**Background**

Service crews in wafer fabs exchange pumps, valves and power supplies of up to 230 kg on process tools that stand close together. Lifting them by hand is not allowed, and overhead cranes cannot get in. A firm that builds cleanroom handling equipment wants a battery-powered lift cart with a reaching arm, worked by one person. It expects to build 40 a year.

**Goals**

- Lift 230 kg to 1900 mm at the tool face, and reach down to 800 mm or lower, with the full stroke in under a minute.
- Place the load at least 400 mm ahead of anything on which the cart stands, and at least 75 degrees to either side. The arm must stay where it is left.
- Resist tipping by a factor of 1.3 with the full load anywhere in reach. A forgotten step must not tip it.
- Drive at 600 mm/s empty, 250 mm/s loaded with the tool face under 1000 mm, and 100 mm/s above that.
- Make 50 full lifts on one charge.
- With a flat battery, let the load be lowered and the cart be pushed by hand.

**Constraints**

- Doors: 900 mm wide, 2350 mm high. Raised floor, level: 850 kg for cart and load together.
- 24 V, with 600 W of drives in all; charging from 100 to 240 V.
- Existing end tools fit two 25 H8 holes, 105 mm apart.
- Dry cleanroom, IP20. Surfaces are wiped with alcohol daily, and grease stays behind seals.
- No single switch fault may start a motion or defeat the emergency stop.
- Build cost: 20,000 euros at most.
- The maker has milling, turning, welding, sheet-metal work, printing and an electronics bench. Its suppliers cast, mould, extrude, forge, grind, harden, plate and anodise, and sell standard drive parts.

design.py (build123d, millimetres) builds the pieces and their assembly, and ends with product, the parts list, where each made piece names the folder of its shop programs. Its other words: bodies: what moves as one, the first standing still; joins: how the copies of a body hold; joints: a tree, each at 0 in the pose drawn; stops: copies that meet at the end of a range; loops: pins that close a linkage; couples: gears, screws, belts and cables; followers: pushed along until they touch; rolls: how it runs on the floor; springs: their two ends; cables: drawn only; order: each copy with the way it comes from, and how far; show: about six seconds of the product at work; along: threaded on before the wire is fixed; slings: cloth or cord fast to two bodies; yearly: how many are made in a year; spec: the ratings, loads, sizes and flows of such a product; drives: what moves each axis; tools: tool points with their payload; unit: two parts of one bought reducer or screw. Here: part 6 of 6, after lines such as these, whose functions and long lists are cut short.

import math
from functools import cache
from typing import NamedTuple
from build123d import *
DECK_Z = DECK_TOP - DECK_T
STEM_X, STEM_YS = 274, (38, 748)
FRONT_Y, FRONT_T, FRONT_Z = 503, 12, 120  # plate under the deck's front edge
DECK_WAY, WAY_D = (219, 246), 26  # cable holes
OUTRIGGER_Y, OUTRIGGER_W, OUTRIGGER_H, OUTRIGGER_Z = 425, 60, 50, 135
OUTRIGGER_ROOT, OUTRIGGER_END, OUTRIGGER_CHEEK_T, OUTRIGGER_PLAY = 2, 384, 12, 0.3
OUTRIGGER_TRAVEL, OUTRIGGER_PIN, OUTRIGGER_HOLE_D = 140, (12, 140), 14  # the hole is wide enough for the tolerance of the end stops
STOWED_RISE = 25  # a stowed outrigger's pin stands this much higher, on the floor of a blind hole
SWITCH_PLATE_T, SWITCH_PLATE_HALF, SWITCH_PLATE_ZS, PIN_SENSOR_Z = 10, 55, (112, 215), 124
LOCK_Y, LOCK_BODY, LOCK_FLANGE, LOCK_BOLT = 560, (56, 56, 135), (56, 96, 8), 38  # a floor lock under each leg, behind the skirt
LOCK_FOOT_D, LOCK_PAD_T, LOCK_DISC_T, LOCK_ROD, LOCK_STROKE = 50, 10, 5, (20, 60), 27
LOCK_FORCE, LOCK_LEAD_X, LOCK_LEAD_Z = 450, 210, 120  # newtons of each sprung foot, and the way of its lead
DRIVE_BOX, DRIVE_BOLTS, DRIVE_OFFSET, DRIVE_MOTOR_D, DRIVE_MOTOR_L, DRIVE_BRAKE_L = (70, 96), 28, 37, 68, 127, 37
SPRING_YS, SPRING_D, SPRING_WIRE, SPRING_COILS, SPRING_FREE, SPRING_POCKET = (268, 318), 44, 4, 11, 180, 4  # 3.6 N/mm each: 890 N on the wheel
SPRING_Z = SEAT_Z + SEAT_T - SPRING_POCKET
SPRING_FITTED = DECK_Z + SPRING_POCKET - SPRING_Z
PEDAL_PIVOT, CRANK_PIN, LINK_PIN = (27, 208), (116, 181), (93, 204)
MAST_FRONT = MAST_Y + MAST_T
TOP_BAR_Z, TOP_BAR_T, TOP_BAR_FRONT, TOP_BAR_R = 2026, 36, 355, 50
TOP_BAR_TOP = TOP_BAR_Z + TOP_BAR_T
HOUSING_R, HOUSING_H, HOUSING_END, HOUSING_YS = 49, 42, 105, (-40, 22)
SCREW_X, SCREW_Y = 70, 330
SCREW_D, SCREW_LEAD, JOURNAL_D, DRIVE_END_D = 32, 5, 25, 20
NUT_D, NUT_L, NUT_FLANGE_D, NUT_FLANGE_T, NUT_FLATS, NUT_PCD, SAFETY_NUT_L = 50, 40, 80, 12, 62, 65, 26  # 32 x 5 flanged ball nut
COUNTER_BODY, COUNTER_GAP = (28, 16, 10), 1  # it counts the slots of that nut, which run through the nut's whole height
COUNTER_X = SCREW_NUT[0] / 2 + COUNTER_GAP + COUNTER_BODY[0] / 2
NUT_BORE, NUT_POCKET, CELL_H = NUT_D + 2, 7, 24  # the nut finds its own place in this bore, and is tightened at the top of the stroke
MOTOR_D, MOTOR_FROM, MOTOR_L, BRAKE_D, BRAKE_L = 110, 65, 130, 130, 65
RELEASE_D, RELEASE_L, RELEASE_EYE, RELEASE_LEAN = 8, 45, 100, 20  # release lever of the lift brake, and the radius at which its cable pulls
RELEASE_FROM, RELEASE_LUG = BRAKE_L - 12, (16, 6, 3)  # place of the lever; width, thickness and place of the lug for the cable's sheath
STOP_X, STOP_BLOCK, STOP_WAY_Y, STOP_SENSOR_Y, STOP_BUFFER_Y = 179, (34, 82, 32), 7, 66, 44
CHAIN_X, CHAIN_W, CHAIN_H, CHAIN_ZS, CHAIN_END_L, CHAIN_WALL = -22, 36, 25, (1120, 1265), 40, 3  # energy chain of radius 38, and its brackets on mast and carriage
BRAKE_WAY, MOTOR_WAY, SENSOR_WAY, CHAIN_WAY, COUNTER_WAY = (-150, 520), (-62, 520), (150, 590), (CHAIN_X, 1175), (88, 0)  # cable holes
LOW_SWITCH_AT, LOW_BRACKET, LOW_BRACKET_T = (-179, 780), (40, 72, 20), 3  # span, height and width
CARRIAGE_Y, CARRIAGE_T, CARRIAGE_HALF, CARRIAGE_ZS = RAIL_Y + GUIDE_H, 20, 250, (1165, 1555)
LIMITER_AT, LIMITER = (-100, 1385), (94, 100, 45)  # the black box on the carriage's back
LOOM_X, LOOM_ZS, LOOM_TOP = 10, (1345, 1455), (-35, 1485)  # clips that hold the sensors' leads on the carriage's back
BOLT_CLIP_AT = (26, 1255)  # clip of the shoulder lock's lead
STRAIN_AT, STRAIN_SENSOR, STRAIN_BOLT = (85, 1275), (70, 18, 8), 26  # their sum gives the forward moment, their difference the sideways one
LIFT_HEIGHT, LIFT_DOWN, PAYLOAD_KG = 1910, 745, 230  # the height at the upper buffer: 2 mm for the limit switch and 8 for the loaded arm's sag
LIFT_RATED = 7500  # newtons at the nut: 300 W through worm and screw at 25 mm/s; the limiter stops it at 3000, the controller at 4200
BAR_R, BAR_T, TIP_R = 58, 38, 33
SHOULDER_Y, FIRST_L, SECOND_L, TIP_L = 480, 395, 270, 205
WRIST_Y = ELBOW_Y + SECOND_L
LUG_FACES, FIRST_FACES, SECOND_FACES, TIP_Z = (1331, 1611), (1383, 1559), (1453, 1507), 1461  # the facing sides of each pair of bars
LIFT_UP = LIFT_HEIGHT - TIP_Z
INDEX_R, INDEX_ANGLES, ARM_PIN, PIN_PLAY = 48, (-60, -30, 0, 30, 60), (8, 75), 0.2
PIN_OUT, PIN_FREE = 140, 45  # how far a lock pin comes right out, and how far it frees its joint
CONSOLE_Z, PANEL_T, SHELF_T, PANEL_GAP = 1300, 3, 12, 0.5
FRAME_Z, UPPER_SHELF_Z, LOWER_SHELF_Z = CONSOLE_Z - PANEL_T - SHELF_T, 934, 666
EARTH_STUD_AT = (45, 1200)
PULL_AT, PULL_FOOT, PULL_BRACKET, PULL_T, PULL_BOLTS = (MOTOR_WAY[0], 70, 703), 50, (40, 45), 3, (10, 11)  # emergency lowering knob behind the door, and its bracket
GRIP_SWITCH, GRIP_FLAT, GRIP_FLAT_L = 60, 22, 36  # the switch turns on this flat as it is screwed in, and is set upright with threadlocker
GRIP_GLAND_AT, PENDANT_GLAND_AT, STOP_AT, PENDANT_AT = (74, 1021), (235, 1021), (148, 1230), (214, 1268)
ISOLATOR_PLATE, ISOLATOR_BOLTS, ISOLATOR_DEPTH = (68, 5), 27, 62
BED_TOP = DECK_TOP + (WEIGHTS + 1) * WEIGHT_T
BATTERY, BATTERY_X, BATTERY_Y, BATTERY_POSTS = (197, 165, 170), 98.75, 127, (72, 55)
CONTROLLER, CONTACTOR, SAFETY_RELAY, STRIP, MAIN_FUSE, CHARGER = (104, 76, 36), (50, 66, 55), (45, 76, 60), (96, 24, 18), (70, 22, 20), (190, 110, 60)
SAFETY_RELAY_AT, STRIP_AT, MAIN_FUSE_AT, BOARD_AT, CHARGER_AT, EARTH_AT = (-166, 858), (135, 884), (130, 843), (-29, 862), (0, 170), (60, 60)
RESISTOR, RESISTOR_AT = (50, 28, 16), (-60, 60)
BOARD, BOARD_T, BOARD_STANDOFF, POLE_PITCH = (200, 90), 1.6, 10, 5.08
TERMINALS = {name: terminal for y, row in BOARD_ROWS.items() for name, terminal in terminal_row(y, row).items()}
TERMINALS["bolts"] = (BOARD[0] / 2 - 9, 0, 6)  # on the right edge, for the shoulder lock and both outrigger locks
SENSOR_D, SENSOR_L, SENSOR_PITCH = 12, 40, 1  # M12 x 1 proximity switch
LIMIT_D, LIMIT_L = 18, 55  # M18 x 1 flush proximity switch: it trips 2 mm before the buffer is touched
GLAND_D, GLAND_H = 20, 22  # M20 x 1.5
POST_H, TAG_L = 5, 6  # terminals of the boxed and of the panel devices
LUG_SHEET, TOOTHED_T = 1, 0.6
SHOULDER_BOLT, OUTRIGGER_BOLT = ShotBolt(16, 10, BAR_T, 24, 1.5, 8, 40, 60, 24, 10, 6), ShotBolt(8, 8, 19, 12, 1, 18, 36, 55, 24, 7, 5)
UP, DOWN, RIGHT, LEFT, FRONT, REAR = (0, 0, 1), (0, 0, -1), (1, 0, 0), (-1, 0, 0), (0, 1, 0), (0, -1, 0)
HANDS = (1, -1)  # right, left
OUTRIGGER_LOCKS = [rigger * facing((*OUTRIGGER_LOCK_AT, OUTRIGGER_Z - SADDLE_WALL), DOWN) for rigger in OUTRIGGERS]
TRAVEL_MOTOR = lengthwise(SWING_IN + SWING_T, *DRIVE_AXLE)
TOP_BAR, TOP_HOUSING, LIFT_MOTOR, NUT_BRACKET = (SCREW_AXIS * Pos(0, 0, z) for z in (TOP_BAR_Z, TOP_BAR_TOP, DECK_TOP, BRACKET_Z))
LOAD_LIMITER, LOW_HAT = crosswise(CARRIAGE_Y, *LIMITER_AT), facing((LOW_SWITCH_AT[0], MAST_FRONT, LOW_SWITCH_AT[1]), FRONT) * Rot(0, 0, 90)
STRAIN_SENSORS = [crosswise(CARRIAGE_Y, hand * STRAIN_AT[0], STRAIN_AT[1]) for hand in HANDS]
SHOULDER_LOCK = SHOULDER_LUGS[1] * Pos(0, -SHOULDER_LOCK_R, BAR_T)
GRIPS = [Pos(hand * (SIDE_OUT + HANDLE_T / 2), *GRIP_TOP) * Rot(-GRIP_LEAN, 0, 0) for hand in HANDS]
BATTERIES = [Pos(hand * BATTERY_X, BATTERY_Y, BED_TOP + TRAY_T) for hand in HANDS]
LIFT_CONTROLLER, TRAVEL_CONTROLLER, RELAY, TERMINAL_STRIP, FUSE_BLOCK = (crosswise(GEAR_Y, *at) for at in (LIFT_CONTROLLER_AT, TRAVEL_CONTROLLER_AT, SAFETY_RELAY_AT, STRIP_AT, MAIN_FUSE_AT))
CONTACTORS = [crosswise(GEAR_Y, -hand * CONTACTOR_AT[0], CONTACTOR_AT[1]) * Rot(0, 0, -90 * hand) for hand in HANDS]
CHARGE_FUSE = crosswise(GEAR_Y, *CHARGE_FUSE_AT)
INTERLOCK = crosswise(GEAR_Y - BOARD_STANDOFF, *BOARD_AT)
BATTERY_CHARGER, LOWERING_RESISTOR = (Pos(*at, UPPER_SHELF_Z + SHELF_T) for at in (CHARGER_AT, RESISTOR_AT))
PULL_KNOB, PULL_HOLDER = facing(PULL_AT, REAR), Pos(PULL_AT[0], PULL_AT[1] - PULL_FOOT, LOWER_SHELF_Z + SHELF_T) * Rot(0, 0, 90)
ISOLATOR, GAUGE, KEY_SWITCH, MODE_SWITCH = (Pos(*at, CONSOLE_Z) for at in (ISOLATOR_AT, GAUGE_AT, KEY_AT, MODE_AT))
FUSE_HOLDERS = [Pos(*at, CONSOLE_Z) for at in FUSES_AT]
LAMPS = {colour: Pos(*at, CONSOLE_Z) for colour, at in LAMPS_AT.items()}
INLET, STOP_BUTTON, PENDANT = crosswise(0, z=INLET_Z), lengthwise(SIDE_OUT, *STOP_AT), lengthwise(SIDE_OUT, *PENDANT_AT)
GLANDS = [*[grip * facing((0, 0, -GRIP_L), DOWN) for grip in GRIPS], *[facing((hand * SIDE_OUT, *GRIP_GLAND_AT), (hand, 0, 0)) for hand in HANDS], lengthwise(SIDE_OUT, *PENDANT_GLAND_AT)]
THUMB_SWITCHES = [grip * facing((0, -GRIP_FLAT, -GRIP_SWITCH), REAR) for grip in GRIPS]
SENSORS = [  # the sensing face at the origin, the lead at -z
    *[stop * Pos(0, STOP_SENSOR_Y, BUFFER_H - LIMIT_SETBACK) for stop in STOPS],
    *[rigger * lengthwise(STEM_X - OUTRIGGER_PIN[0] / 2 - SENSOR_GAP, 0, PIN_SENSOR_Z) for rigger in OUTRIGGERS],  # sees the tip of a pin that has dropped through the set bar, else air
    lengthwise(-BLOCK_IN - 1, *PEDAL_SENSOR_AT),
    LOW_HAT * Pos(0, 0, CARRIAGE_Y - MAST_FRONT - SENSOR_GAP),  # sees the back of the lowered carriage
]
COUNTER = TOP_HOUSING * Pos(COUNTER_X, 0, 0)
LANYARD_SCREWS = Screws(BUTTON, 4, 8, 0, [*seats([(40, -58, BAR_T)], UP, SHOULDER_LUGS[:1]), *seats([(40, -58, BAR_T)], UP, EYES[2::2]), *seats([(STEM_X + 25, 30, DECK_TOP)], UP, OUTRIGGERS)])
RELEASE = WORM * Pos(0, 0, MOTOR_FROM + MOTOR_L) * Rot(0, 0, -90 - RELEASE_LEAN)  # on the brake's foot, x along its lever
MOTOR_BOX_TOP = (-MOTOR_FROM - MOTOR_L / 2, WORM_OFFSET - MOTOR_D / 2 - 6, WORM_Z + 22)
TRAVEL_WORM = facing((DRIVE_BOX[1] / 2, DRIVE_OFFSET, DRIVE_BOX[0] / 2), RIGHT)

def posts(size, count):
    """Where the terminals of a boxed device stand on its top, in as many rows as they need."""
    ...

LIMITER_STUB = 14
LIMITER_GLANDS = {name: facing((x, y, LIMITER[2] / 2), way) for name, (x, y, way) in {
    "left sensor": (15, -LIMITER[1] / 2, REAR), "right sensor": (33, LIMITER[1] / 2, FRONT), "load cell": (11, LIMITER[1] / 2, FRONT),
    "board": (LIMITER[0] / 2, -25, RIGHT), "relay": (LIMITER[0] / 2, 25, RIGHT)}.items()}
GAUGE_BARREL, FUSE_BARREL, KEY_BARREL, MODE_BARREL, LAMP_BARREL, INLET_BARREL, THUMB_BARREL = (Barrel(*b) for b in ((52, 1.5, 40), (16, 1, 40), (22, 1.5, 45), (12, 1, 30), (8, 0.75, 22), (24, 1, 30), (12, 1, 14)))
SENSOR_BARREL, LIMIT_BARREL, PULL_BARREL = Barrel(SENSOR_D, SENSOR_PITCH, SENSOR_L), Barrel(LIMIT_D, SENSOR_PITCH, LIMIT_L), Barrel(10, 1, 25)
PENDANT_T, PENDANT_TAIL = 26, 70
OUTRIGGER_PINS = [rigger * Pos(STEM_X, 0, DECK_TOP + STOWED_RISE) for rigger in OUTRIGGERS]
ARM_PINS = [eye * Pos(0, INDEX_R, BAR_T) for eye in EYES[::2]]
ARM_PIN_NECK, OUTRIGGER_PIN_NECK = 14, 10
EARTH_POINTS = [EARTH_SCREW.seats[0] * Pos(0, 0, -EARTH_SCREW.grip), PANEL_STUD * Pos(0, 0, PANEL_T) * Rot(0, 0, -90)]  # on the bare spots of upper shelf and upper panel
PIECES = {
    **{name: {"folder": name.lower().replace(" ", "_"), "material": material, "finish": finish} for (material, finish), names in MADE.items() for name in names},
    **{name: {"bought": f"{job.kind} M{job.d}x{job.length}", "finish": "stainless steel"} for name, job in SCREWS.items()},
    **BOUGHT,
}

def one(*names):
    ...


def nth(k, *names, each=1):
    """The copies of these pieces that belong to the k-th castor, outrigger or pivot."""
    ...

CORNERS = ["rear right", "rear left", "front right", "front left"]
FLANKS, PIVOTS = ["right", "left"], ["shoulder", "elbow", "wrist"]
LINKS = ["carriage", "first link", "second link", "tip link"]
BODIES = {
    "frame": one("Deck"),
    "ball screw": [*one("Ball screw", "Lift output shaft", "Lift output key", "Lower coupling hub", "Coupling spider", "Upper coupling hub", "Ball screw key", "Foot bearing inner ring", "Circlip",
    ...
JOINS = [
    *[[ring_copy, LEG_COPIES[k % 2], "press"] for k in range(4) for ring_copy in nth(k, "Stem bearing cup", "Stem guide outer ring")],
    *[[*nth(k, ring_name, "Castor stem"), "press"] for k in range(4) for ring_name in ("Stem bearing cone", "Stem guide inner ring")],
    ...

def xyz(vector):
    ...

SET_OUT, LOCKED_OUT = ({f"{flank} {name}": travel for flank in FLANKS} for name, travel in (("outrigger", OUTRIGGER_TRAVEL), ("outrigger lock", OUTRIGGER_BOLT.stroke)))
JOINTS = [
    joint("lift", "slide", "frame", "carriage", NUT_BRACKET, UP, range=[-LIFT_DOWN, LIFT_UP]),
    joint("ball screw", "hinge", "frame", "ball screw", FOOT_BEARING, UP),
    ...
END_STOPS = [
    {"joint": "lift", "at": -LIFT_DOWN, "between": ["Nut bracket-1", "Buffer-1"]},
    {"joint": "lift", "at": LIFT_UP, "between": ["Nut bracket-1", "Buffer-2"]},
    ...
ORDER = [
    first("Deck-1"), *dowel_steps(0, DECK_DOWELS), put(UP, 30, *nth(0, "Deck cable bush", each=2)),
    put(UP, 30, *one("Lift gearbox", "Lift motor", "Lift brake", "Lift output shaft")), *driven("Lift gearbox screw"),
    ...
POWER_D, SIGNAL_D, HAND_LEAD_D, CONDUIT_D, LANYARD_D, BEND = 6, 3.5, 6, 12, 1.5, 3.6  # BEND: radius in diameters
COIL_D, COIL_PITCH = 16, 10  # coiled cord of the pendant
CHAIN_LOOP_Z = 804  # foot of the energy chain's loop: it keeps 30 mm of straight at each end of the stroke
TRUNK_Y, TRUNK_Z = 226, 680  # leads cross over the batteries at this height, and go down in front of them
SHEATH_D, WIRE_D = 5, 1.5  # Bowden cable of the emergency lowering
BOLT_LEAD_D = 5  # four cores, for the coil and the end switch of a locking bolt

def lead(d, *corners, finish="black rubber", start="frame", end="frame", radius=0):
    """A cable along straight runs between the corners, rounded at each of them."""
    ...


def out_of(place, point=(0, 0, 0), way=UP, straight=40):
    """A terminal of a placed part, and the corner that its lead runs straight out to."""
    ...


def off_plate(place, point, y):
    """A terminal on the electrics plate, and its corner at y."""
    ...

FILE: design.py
DEVICES = {"lift": (LIFT_CONTROLLER, CONTROLLER, ["brake", "logic", "signal", "minus", "plus", "motor"]), "travel": (TRAVEL_CONTROLLER, CONTROLLER, ["signal", "logic", "plus", "minus", "brake", "motor"]),
           "first contactor": (CONTACTORS[0], CONTACTOR, ["in", "coil", "shunt", "out"]), "second contactor": (CONTACTORS[1], CONTACTOR, ["in", "shunt", "coil", "out"]),
           "relay": (RELAY, SAFETY_RELAY, ["plus", "stop", "limiter", "minus", "travel in", "first contactor", "second contactor", "board", "lift in", "lift brake", "travel brake"]),
           "fuse": (FUSE_BLOCK, MAIN_FUSE, ["in", "out"]), "charge fuse": (CHARGE_FUSE, MAIN_FUSE, ["out", "in"]), "resistor": (LOWERING_RESISTOR, RESISTOR, ["motor", "contactor"]),
           "bus": (TERMINAL_STRIP, STRIP, ["board", "relay", "lift", "travel", "battery", "charger", "gauge"]), "charger": (BATTERY_CHARGER, CHARGER, ["mains", "signal", "minus", "plus"])}


def post(device, name, y=None):
    place, size, names = DEVICES[device]
    point = Vector(posts(size, len(names))[names.index(name)]) + Vector(0, 0, POST_H)
    return off_plate(place, point, y) if y else out_of(place, tuple(point))


def pad(name, y):
    """A lead ends between the two middle poles of its terminal."""
    u, v, poles = TERMINALS[name]
    return off_plate(INTERLOCK, (u + poles % 2 * POLE_PITCH / 2, v, BOARD_T), y)


def tag(place, barrel, hand=0, straight=40):
    """The terminals behind a panel device: one of them, or both for a two-core lead."""
    return out_of(place, (hand * barrel.d / 4, 0, -barrel.depth - (TAG_L if hand else 0)), DOWN, straight)


def up_from(start, x):
    """On from a terminal of the plate through a window of the upper shelf."""
    y = start[-1][1]
    return [*start, (x, y, UPPER_SHELF_Z - 14), (x, y, UPPER_SHELF_Z + 130)]


def down_from(start, x):
    """On from a terminal of the plate, and over the batteries to their front."""
    return [*start, (*start[-1][:2], TRUNK_Z), (x, TRUNK_Y, TRUNK_Z)]


def through_deck(start, hand, dx, dy, low):
    x, inward = hand * DECK_WAY[0] + dx, hand * 28
    return [*down_from(start, x - inward), (x - inward, TRUNK_Y, TRUNK_Z - 60), *[(x, DECK_WAY[1] + dy, z) for z in (BED_TOP + 70, low)]]


def through_mast(start, way, dx, dz, front):
    return [*down_from(start, way[0] + dx), *[(way[0] + dx, y, way[1] + dz) for y in (TRUNK_Y, front)]]


def battery_post(k, hand, straight=40):
    return out_of(BATTERIES[k], (hand * BATTERY_POSTS[0], BATTERY_POSTS[1], BATTERY[2] + 8), UP, straight)


def isolator_post(x):
    return out_of(ISOLATOR, (x, 0, -PANEL_T - ISOLATOR_DEPTH - POST_H), DOWN)


def sensor_tail(k, straight=25):
    return out_of(SENSORS[k], (0, 0, -(LIMIT_L if k < 2 else SENSOR_L)), DOWN, straight)


def gland_line(k, straight=50):
    """A gland's outer end, and the corner straight out from it."""
    return out_of(GLANDS[k], (0, 0, GLAND_H), UP, straight)


def spliced(*runs, d=HAND_LEAD_D):
    """A lead along several runs, end to end."""
    return {**runs[0], "d": d, "through": [runs[0]["through"][0], *[point for run in runs for point in run["through"][1:]]]}


def from_gland(k, start):
    """In through a gland of a side plate, and down to the interlock board."""
    x, y, z = (GLANDS[k] * Pos(0, 0, -60)).position
    return lead(HAND_LEAD_D, gland_line(k)[0], (x, y, z), (x, start[-1][1], UPPER_SHELF_Z + 30), (x, start[-1][1], UPPER_SHELF_Z - 14), *reversed(start))

def down_grip(k):
    return lead(HAND_LEAD_D, (THUMB_SWITCHES[k] * Pos(0, 0, -THUMB_BARREL.depth)).position, (GRIPS[k] * Pos(0, 0, -GRIP_SWITCH - 14)).position, gland_line(k)[0])


def pendant_cord():
    """Straight from the pendant, then coiled down and round to its gland, so that the operator can walk to the load."""
    tail, gland = out_of(PENDANT, (0, -PENDANT_TAIL, PENDANT_T / 2 - 2), REAR), gland_line(4, 30)
    core = Spline((270, 240, 1135), (290, 290, 1055), (310, 300, 985), (320, 262, 948), (312, 232, 972), (298, 235, 1008))
    steps, coil = 4 * round(core.length / COIL_PITCH), []
    for k in range(steps + 1):
        along = core % (k / steps)
        out = Vector(RIGHT).cross(along).normalized().rotate(Axis((0, 0, 0), along), 90 * k)
        coil.append(["frame", xyz(core @ (k / steps) + out * COIL_D / 2), xyz((along.cross(out) * math.pi * COIL_D + along * COIL_PITCH).normalized())])
    return {"finish": "black rubber", "through": [["frame", xyz(tail[0]), list(DOWN)], *coil, ["frame", xyz(gland[0]), list(LEFT)]]}


def up_mast(start, dx):
    """From the board out through the mast, and up its face through both stop blocks."""
    return [*through_mast(start, SENSOR_WAY, dx, 0, MAST_FRONT + 20), *[(STOP_X + dx, MAST_FRONT + STOP_WAY_Y, z) for z in (SENSOR_WAY[1] + 25, TOP_BAR_Z - 26)]]


def limiter_tail(name, straight):
    return out_of(LOAD_LIMITER * LIMITER_GLANDS[name], (0, 0, LIMITER_STUB), UP, straight)


CHAIN_YS, CHAIN_MOUTHS = (MAST_FRONT + CHAIN_H / 2, CARRIAGE_Y - CHAIN_H / 2), [z - CHAIN_END_L / 2 for z in CHAIN_ZS]


def chain_loop(dx=0):
    """The energy chain hangs between its brackets, flat against mast and carriage."""
    # its links are drawn as one round sleeve
    x, (near, far) = CHAIN_X + dx, CHAIN_YS
    return lead(CHAIN_H, (x, near, CHAIN_MOUTHS[0]), (x, near, CHAIN_LOOP_Z), (x, far, CHAIN_LOOP_Z), (x, far, CHAIN_MOUTHS[1]), finish="black plastic", end="carriage")


def limiter_lead(start, name, dx):
    """From the cabinet through the mast and the energy chain to the limiter."""
    x, (near, far), tail = CHAIN_X + dx, CHAIN_YS, limiter_tail(name, 26 + dx)
    return spliced(lead(HAND_LEAD_D, *start, (x, start[-1][1], CHAIN_WAY[1]), (x, near, CHAIN_WAY[1]), (x, near, CHAIN_MOUTHS[0])), chain_loop(dx),
                   lead(HAND_LEAD_D, (x, far, CHAIN_MOUTHS[1]), (x, far, CHAIN_MOUTHS[1] + CHAIN_END_L + 10), *reversed(tail), start="carriage", end="carriage"))


def on_carriage(*corners):
    return lead(SIGNAL_D, *corners, finish="white plastic", start="carriage", end="carriage")


def along_loom(start, name, side):
    """Up the carriage's back through its three clips, and down into the limiter."""
    x, y, z = LOOM_X + 2 * side, CARRIAGE_Y - STOP_WAY_Y, LOOM_TOP[1] + 2 * side
    tail = limiter_tail(name, z - LIMITER_AT[1] - LIMITER[1] / 2 - LIMITER_STUB)
    return on_carriage(*start, (x, y, start[-1][2]), (x, y, z), (LOOM_TOP[0] - 10, y, z), *reversed(tail))


def lock_lead(k):
    """Through the deck, over the outrigger's bar in a clip, and under the front plate."""
    hand, top, drop = HANDS[k], DECK_Z - STOP_WAY_Y, FRONT_Y - 27
    run = [(hand * LOCK_LEAD_X, y, z) for y, z in ((OUTRIGGER_Y - 45, top), (drop, top), (drop, LOCK_LEAD_Z), (LOCK_Y, LOCK_LEAD_Z))]
    return lead(HAND_LEAD_D, *through_deck(pad("floor locks", 118 + 32 * k), hand, hand, 7, 205), *run, (hand * (STEM_X - LOCK_BODY[0] / 2), LOCK_Y, LOCK_LEAD_Z))


def bolt_tail(place, bolt):
    return out_of(place, (0, 0, bolt.length), UP, 4 * BOLT_LEAD_D)


def shoulder_lock_lead():
    """Through the mast and the energy chain beside the limiter's leads, down the carriage's back in a clip, and under its edge."""
    start, tail, (near, far), dx = up_from(pad("bolts", 110), 135), bolt_tail(SHOULDER_LOCK, SHOULDER_BOLT), CHAIN_YS, (CHAIN_H - BOLT_LEAD_D) / 2
    through = [(CHAIN_X + 5, y, CHAIN_WAY[1] + 6) for y in (start[-1][1], near)]
    top, back = CHAIN_MOUTHS[1] + CHAIN_END_L + 30, (BOLT_CLIP_AT[0], CARRIAGE_Y - STOP_WAY_Y)
    return spliced(lead(BOLT_LEAD_D, *start, *through, (CHAIN_X + dx, near, CHAIN_MOUTHS[0])), chain_loop(dx),
                   lead(BOLT_LEAD_D, *[(CHAIN_X + dx, far, z) for z in (CHAIN_MOUTHS[1], top)], (*back, top), (*back, tail[1][2]), *reversed(tail), start="carriage", end="carriage"), d=BOLT_LEAD_D)


def outrigger_lock_lead(k):
    hand, tail = HANDS[k], bolt_tail(OUTRIGGER_LOCKS[k], OUTRIGGER_BOLT)
    return lead(BOLT_LEAD_D, *through_deck(pad("bolts", 96 + 32 * k), hand, 0, 0.5, 130), (tail[1][0], tail[1][1] - 50, tail[1][2]), *reversed(tail))


def release_cable():
    """Sheath from the lowering knob to the lug on the lift brake, and the bare wire from there to the lever."""
    brake, (_, t, start), x, z = LIFT_MOTOR * RELEASE, RELEASE_LUG, MOTOR_WAY[0] - 5, MOTOR_WAY[1] + 5
    lug = out_of(brake, (RELEASE_EYE, 0, start), DOWN, 60)
    return [lead(SHEATH_D, *out_of(PULL_KNOB, (0, 0, -PULL_BARREL.depth), DOWN, TRUNK_Y - PULL_AT[1] - PULL_BARREL.depth), (x, TRUNK_Y, z), (x, lug[0][1], z), *reversed(lug), radius=45),
            lead(WIRE_D, *out_of(brake, (RELEASE_EYE, 0, start + t), UP, RELEASE_FROM - RELEASE_D / 2 - start - t), finish="stainless steel")]


def earth_lug(k):
    return out_of(EARTH_POINTS[k], (-17, 0, TOOTHED_T + 2.5), LEFT, 20)


GRIP_LOOPS = [lead(CONDUIT_D, *gland_line(k), (hand * 292, -20, 968), *reversed(gland_line(k + 2))) for k, hand in enumerate(HANDS)]
RED = "red rubber"

# Supply rails
#   24 V battery rail: two 12 V 40 Ah batteries in series, 40 A main fuse, 63 A isolator; 6 mm2 cores, negative on the bus bar.
#   24 V drive rail: through two 80 A contactors in series to both controllers. The safety relay holds each by its own output and reads its mirror contact.
#   24 V control rails: from the isolator through five 3 A panel fuses: interlock board with the floor locks and locking bolts, gauge, safety relay, lift logic, travel logic.
#   100-240 V mains: inlet to charger, three cores; the earth goes to the stud of the upper panel, and on to the screw of the upper shelf. The charger gives 8 A through its own 15 A fuse
#   into the battery side of the isolator, and its inhibit contact stops travel while it is plugged in.
# Loads and inputs
#   Lift motor (16 A, 24 A peak): lift controller, by a 10 mm two-core cable through the mast. With the first contactor open, its normally closed contact lays the lowering resistor across the motor.
#   Travel motor (11 A, 24 A peak): travel controller, by an 8 mm two-core cable through the deck.
#   Lift brake (0.8 A) and travel brake (0.5 A): each from its controller through an output of the safety relay, by a 5 mm two-core cable.
#   Floor locks (0.6 A each, and a foot-down contact): interlock board, by 6 mm five-core leads through the deck.
#   Shoulder lock (0.42 A) and both outrigger locks (0.29 A each), each with an end switch: interlock board, by 5 mm four-core leads through the energy chain and the deck.
#   The shoulder's coil is fed with both outrigger pins home, through the end switches of both outrigger locks; their coils with a pin out, through the end switch of the shoulder lock.
#   Key, mode switch, lamps, thumb switches, pendant, turn counter, and the proximity switches of both lift ends,
#   both outrigger pins, the pedal and the lowered carriage: each on its own terminal of the interlock board, by a 3.5 mm lead; the grips by a 6 mm lead in a conduit, the pendant by a coiled cord.
#   Load cell and both moment sensors: load limiter (0.1 A), by 3.5 mm leads clipped to the carriage. Two 6 mm cables leave it through the energy chain:
#   its supply, the signal of the set outriggers and three contacts to the interlock board, its two pulsed safety outputs to the safety relay. It also feels either end stop through the load cell, so it backs up the limit switches.
# Stop circuit
#   The safety relay is the second channel. It reads both contacts of the stop button, the second contact of each pendant button, the limiter's safety outputs, and the lift controller's two commands.
#   It feeds the lift brake only while a button is held, and for raising only inside the rating. On a stop, a command without its button or a welded contactor
#   it opens both contactors and both brake leads, and stays open until the key is turned off and on.
#   The cores of one device are drawn as one lead, and ties and trunking in the cabinet are left out
CABLES = [
    lead(POWER_D, *battery_post(0, -1), *reversed(battery_post(1, 1)), finish=RED),
    lead(POWER_D, *post("fuse", "in", 165), *reversed(battery_post(0, 1, 70)), finish=RED),
    lead(POWER_D, *post("bus", "battery", 60), (STRIP_AT[0], 60, TRUNK_Z + 50), *reversed(battery_post(1, -1, 70))),
    lead(POWER_D, *up_from(post("fuse", "out", 100), 165), *reversed(isolator_post(20)), finish=RED),
    lead(POWER_D, *up_from(post("first contactor", "in", 100), -150), *reversed(isolator_post(-20)), finish=RED),
    lead(POWER_D, *post("first contactor", "out", 165), *reversed(post("second contactor", "in", 165)), finish=RED),
    *[lead(POWER_D, *post("second contactor", "out", y), *reversed(post(name, "plus", y)), finish=RED) for name, y in (("lift", 150), ("travel", 160))],
    *[lead(POWER_D, *post("bus", name, y), *reversed(post(name, "minus", y))) for name, y in (("lift", 170), ("travel", 180))],
    lead(10, *through_mast(post("lift", "motor", 140), MOTOR_WAY, 4, -4, LIFT_MOTOR.position.Y + MOTOR_BOX_TOP[1]), (LIFT_MOTOR * Pos(*MOTOR_BOX_TOP)).position),
    lead(5, *through_mast(post("relay", "lift brake", 115), BRAKE_WAY, 0, -4, 305), *reversed(out_of(LIFT_MOTOR * RELEASE * Rot(0, 0, -25), (BRAKE_D / 2, 0, BRAKE_L / 2), RIGHT))),
    lead(8, *through_deck(post("travel", "motor", 140), 1, 0, -6.5, 190), *reversed(out_of(TRAVEL_MOTOR * TRAVEL_WORM, (DRIVE_MOTOR_D / 2 - 2, 0, 92), RIGHT, 50)), end="swing arm"),
    lead(5, *through_deck(post("relay", "travel brake", 70), 1, -7, 1, 200), *reversed(out_of(TRAVEL_MOTOR * TRAVEL_WORM, (DRIVE_MOTOR_D / 2, 0, DRIVE_MOTOR_L + 18), RIGHT, 54)), end="swing arm"),
    *[lead(5, *post(name, "brake", y), *reversed(post("relay", f"{name} in", y))) for name, y in (("lift", 150), ("travel", 125))],
    *[lead(SIGNAL_D, *up_from(start, x), *reversed(post("resistor", name))) for start, name, x in ((post("lift", "motor", 56), "motor", -190), (post("first contactor", "shunt", 50), "contactor", -160))],
    *release_cable(), *[lock_lead(k) for k in range(2)], shoulder_lock_lead(), *[outrigger_lock_lead(k) for k in range(2)],

    lead(7, *tag(INLET, INLET_BARREL), *reversed(post("charger", "mains"))),
    *[lead(3, *start, *reversed(earth_lug(1)), finish="green rubber") for start in ([*tag(INLET, INLET_BARREL, 1, 20), (EARTH_STUD_AT[0], 56, EARTH_STUD_AT[1] - 37)], earth_lug(0))],
    lead(SIGNAL_D, *post("fuse", "out", 200), *reversed(post("charge fuse", "in", 200)), finish=RED),
    lead(SIGNAL_D, *up_from(post("charge fuse", "out", 150), 140), *reversed(post("charger", "plus")), finish=RED),
    lead(SIGNAL_D, *up_from(post("bus", "charger", 160), 165), *reversed(post("charger", "minus"))),
    lead(SIGNAL_D, *up_from(pad("charger", 90), -140), *reversed(post("charger", "signal"))),

    lead(SIGNAL_D, *isolator_post(0), *reversed(tag(FUSE_HOLDERS[0], FUSE_BARREL, -1, 60)), finish=RED),
    *[lead(SIGNAL_D, *tag(a, FUSE_BARREL, -1, 20), *reversed(tag(b, FUSE_BARREL, -1, 20)), finish=RED) for a, b in zip(FUSE_HOLDERS, FUSE_HOLDERS[1:])],
    *[lead(SIGNAL_D, *up_from(start, 145 + 10 * k), *reversed(tag(FUSE_HOLDERS[k], FUSE_BARREL, 1)), finish=RED)
      for k, start in ((1, pad("supply", 185)), (2, post("relay", "plus", 135)), (3, post("lift", "logic", 110)), (4, post("travel", "logic", 120)))],
    lead(SIGNAL_D, *tag(FUSE_HOLDERS[0], FUSE_BARREL, 1, 25), *reversed(tag(GAUGE, GAUGE_BARREL, 1, 25)), finish=RED),
    lead(SIGNAL_D, *up_from(post("bus", "gauge", 190), 190), *reversed(tag(GAUGE, GAUGE_BARREL, -1))),
    lead(SIGNAL_D, *post("bus", "board", 205), *reversed(pad("supply", 205))),
    lead(SIGNAL_D, *post("bus", "relay", 155), *reversed(post("relay", "minus", 155))),
    *[lead(SIGNAL_D, *post("relay", name, y), *reversed(post(name, "coil", y))) for name, y in (("first contactor", 142), ("second contactor", 135))],
    lead(5, *post("relay", "board", 162), *reversed(pad("safety relay", 162))),
    lead(5, *up_from(post("relay", "stop", 70), -170), *reversed(out_of(STOP_BUTTON, way=DOWN, straight=60))),
    *[lead(SIGNAL_D, *pad(f"{name} controller", 190), *reversed(post(name, "signal", 190))) for name in ("lift", "travel")],

    lead(SIGNAL_D, *up_from(pad("key", 85), 150), *reversed(tag(KEY_SWITCH, KEY_BARREL))),
    lead(SIGNAL_D, *up_from(pad("mode", 78), 140), *reversed(tag(MODE_SWITCH, MODE_BARREL))),
    *[lead(SIGNAL_D, *up_from(pad(f"{colour} lamp", y), x), *reversed(tag(LAMPS[colour], LAMP_BARREL))) for colour, x, y in (("green", 145, 62), ("white", -150, 62), ("red", -180, 85))],
    *[spliced(down_grip(k), GRIP_LOOPS[k], from_gland(k + 2, pad(f"{flank} grip", GRIP_GLAND_AT[0]))) for k, flank in enumerate(FLANKS)],
    *GRIP_LOOPS, spliced(pendant_cord(), from_gland(4, pad("pendant", 205))),

    lead(SIGNAL_D, *through_mast(pad("lower limit", 165), SENSOR_WAY, 0, 6, MAST_FRONT + 35), *reversed(sensor_tail(0, 33))),
    lead(SIGNAL_D, *up_mast(pad("upper limit", 145), 2), *reversed(sensor_tail(1, 23))),
    lead(SIGNAL_D, *up_mast(pad("counter", 130), -2), (SCREW_X + COUNTER_WAY[0], SCREW_Y, TOP_BAR_Z - 16), *reversed(out_of(COUNTER, (COUNTER_BODY[0] / 2, 0, 8), RIGHT, COUNTER_WAY[0] - COUNTER_X - COUNTER_BODY[0] / 2))),
    *[lead(SIGNAL_D, *through_deck(pad(f"{flank} outrigger", 105), HANDS[k], HANDS[k] * 7.5, 0, 150), (HANDS[k] * 203, 340, PIN_SENSOR_Z), *reversed(sensor_tail(k + 2, 23))) for k, flank in enumerate(FLANKS)],
    lead(SIGNAL_D, *through_deck(pad("pedal", 115), -1, 0, -6, 205), (-185, 120, 205), *reversed(sensor_tail(4, 45))),
    lead(SIGNAL_D, *through_mast(pad("low switch", 160), BRAKE_WAY, 0, 5, MAST_FRONT + 20), (BRAKE_WAY[0], MAST_FRONT + 20, LOW_SWITCH_AT[1]), *reversed(sensor_tail(5, 40))),

    chain_loop(), limiter_lead(up_from(pad("limiter", 170), -190), "board", -4), limiter_lead(up_from(post("relay", "limiter", 150), -175), "relay", 4),
    on_carriage(*out_of(STRAIN_SENSORS[1], (0, STRAIN_SENSOR[1] / 2, STRAIN_SENSOR[2] / 2), FRONT, 8), *reversed(limiter_tail("left sensor", 8))),
    along_loom(out_of(STRAIN_SENSORS[0], (0, STRAIN_SENSOR[1] / 2, STRAIN_SENSOR[2] / 2), FRONT, 22), "right sensor", -1),
    along_loom(out_of(NUT_BRACKET, (-NUT_FLANGE_D / 2, 0, -CELL_H / 2), LEFT, 18), "load cell", 1),

    *[lead(LANYARD_D, *out_of(LANYARD_SCREWS.seats[k], (0, 0, 2.2), UP, 35), (pin * Pos(45, -20, 55)).position, *reversed(out_of(pin, (0.9 * ARM_PIN[0], 0, ARM_PIN_NECK / 2), RIGHT, 25)),
           finish="black plastic", start=LINKS[k], end=f"{PIVOTS[k]} pin") for k, pin in enumerate(ARM_PINS[:2])],
    lead(LANYARD_D, *out_of(LANYARD_SCREWS.seats[2], (0, 0, 2.2), UP, 6), *[(ARM_PINS[2] * Pos(*corner)).position for corner in ((75, -75, 7), (75, -15, 5))], *reversed(out_of(ARM_PINS[2], (0.9 * ARM_PIN[0], 0, 3), RIGHT, 45)),
         finish="black plastic", start=LINKS[2], end="wrist pin"),
    *[lead(LANYARD_D, *out_of(LANYARD_SCREWS.seats[k + 3], (0, 0, 2.2), UP, 20), (pin * Pos(20, 75, 30)).position, (pin * Pos(-10, 75, 15)).position,
           *reversed(out_of(pin, (0, 0.9 * OUTRIGGER_PIN[0], OUTRIGGER_PIN_NECK / 2), FRONT, 25)), finish="black plastic", end=f"{FLANKS[k]} outrigger pin") for k, pin in enumerate(OUTRIGGER_PINS)],
]

product = {
    "name": "Wafer-fab lift cart",
    "yearly": 40,
    "pieces": PIECES,
    "bodies": BODIES,
    "joins": JOINS,
    "joints": JOINTS,
    "stops": END_STOPS,
    "loops": [{"between": ["link slider", "swing arm"], "at": [0, *LINK_PIN], "axis": RIGHT}],
    "followers": [{"joint": "link slider", "between": one("Link slider", "Lift link"), "toward": -1}, {"joint": "pedal latch", "between": one("Latch plunger pin", "Right pedal link"), "toward": 1}],
    "couples": [{"follows": "ball screw", "drive": "lift", "ratio": -360 / SCREW_LEAD, "between": one("Ball screw", "Ball nut"), "unit": True}],
    "springs": [{"copy": f"Drive spring-{k + 1}", "from": ["swing arm", [0, y, SPRING_Z]], "to": ["frame", [0, y, SPRING_Z + SPRING_FITTED]]} for k, y in enumerate(SPRING_YS)],
    "slings": [["Door stay-1", "frame", "door"]],
    "rolls": {"along": FRONT, "driven_by": "travel",
              "wheels": [["travel", "Drive wheel tyre-1"], *[[f"{corner} wheel {n + 1}", *nth(2 * k + n, "Castor wheel")] for k, corner in enumerate(CORNERS) for n in range(2)]]},
    "drives": [
        {"joint": "lift", "by": one("Lift gearbox", "Lift output shaft"), "rated": LIFT_RATED, "peak": 11250, "speed": 25, "brake": True},
        {"joint": "travel", "by": one("Travel gearbox", "Travel output shaft"), "rated": 14, "peak": 30, "speed": 600, "brake": True},
        *[{"joint": f"{flank} floor lock", "by": nth(k, "Floor lock body", "Floor lock plunger"), "rated": LOCK_FORCE, "peak": 600, "speed": 15, "brake": True} for k, flank in enumerate(FLANKS)],
        *[{"joint": name, "by": nth(k, f"{piece} body", f"{piece} plunger"), "rated": bolt.newtons, "peak": bolt.newtons, "speed": 100}
          for name, piece, k, bolt in (("shoulder lock", "Shoulder lock", 0, SHOULDER_BOLT), *[(f"{flank} outrigger lock", "Outrigger lock", k, OUTRIGGER_BOLT) for k, flank in enumerate(FLANKS)])],
    ],
    "tools": [{"on": "Tip link-1", "at": [0, WRIST_Y + TIP_L, TIP_Z], "payload_kg": PAYLOAD_KG}],
    "cables": CABLES,
    "order": ORDER,
    "show": [
        {"move": {"lift": -600}, "seconds": 1},
        {"move": {"travel": -300}, "seconds": 0.8},
        {"move": {f"{name} pin": PIN_FREE for name in (*PIVOTS, "right outrigger", "left outrigger")}, "seconds": 0.3},
        {"move": {"right outrigger": OUTRIGGER_TRAVEL, "left outrigger": OUTRIGGER_TRAVEL}, "seconds": 0.7},
        {"move": {"right outrigger pin": -STOWED_RISE, "left outrigger pin": -STOWED_RISE, "right floor lock": LOCK_STROKE, "left floor lock": LOCK_STROKE}, "seconds": 0.3},
        {"move": LOCKED_OUT, "seconds": 0.1},
        {"move": {"shoulder lock": SHOULDER_BOLT.stroke}, "seconds": 0.1},
        {"move": {"shoulder": 45, "elbow": -70, "wrist": -40}, "seconds": 1},
        {"move": {"lift": LIFT_UP - 20}, "seconds": 1.5},
        {"move": {"shoulder": -60, "elbow": 90, "wrist": 60}, "seconds": 1.2},
        {"move": {"lift": 0, "shoulder": 0, "elbow": 0, "wrist": 0}, "seconds": 1.2},
    ],
    "spec": {
        "size": [2 * OUTRIGGER_END, None, TOP_BAR_TOP + HOUSING_H],
        "grams": 578000,
        "volts": 24,
        "watts": 600,
        "ip": 20,  # for dry cleanrooms
        "loads": [{"on": "Tip link-1", "newtons": round(9.81 * PAYLOAD_KG), "way": DOWN, "at": [0, WRIST_Y + TIP_L, TIP_Z + BAR_T]}],
        "work": [{"drive": "lift", "by": "motor", "out": "lift", "travel": LIFT_DOWN + LIFT_UP, "newtons": round(9.81 * PAYLOAD_KG), "rated": LIFT_RATED}],
    },
}
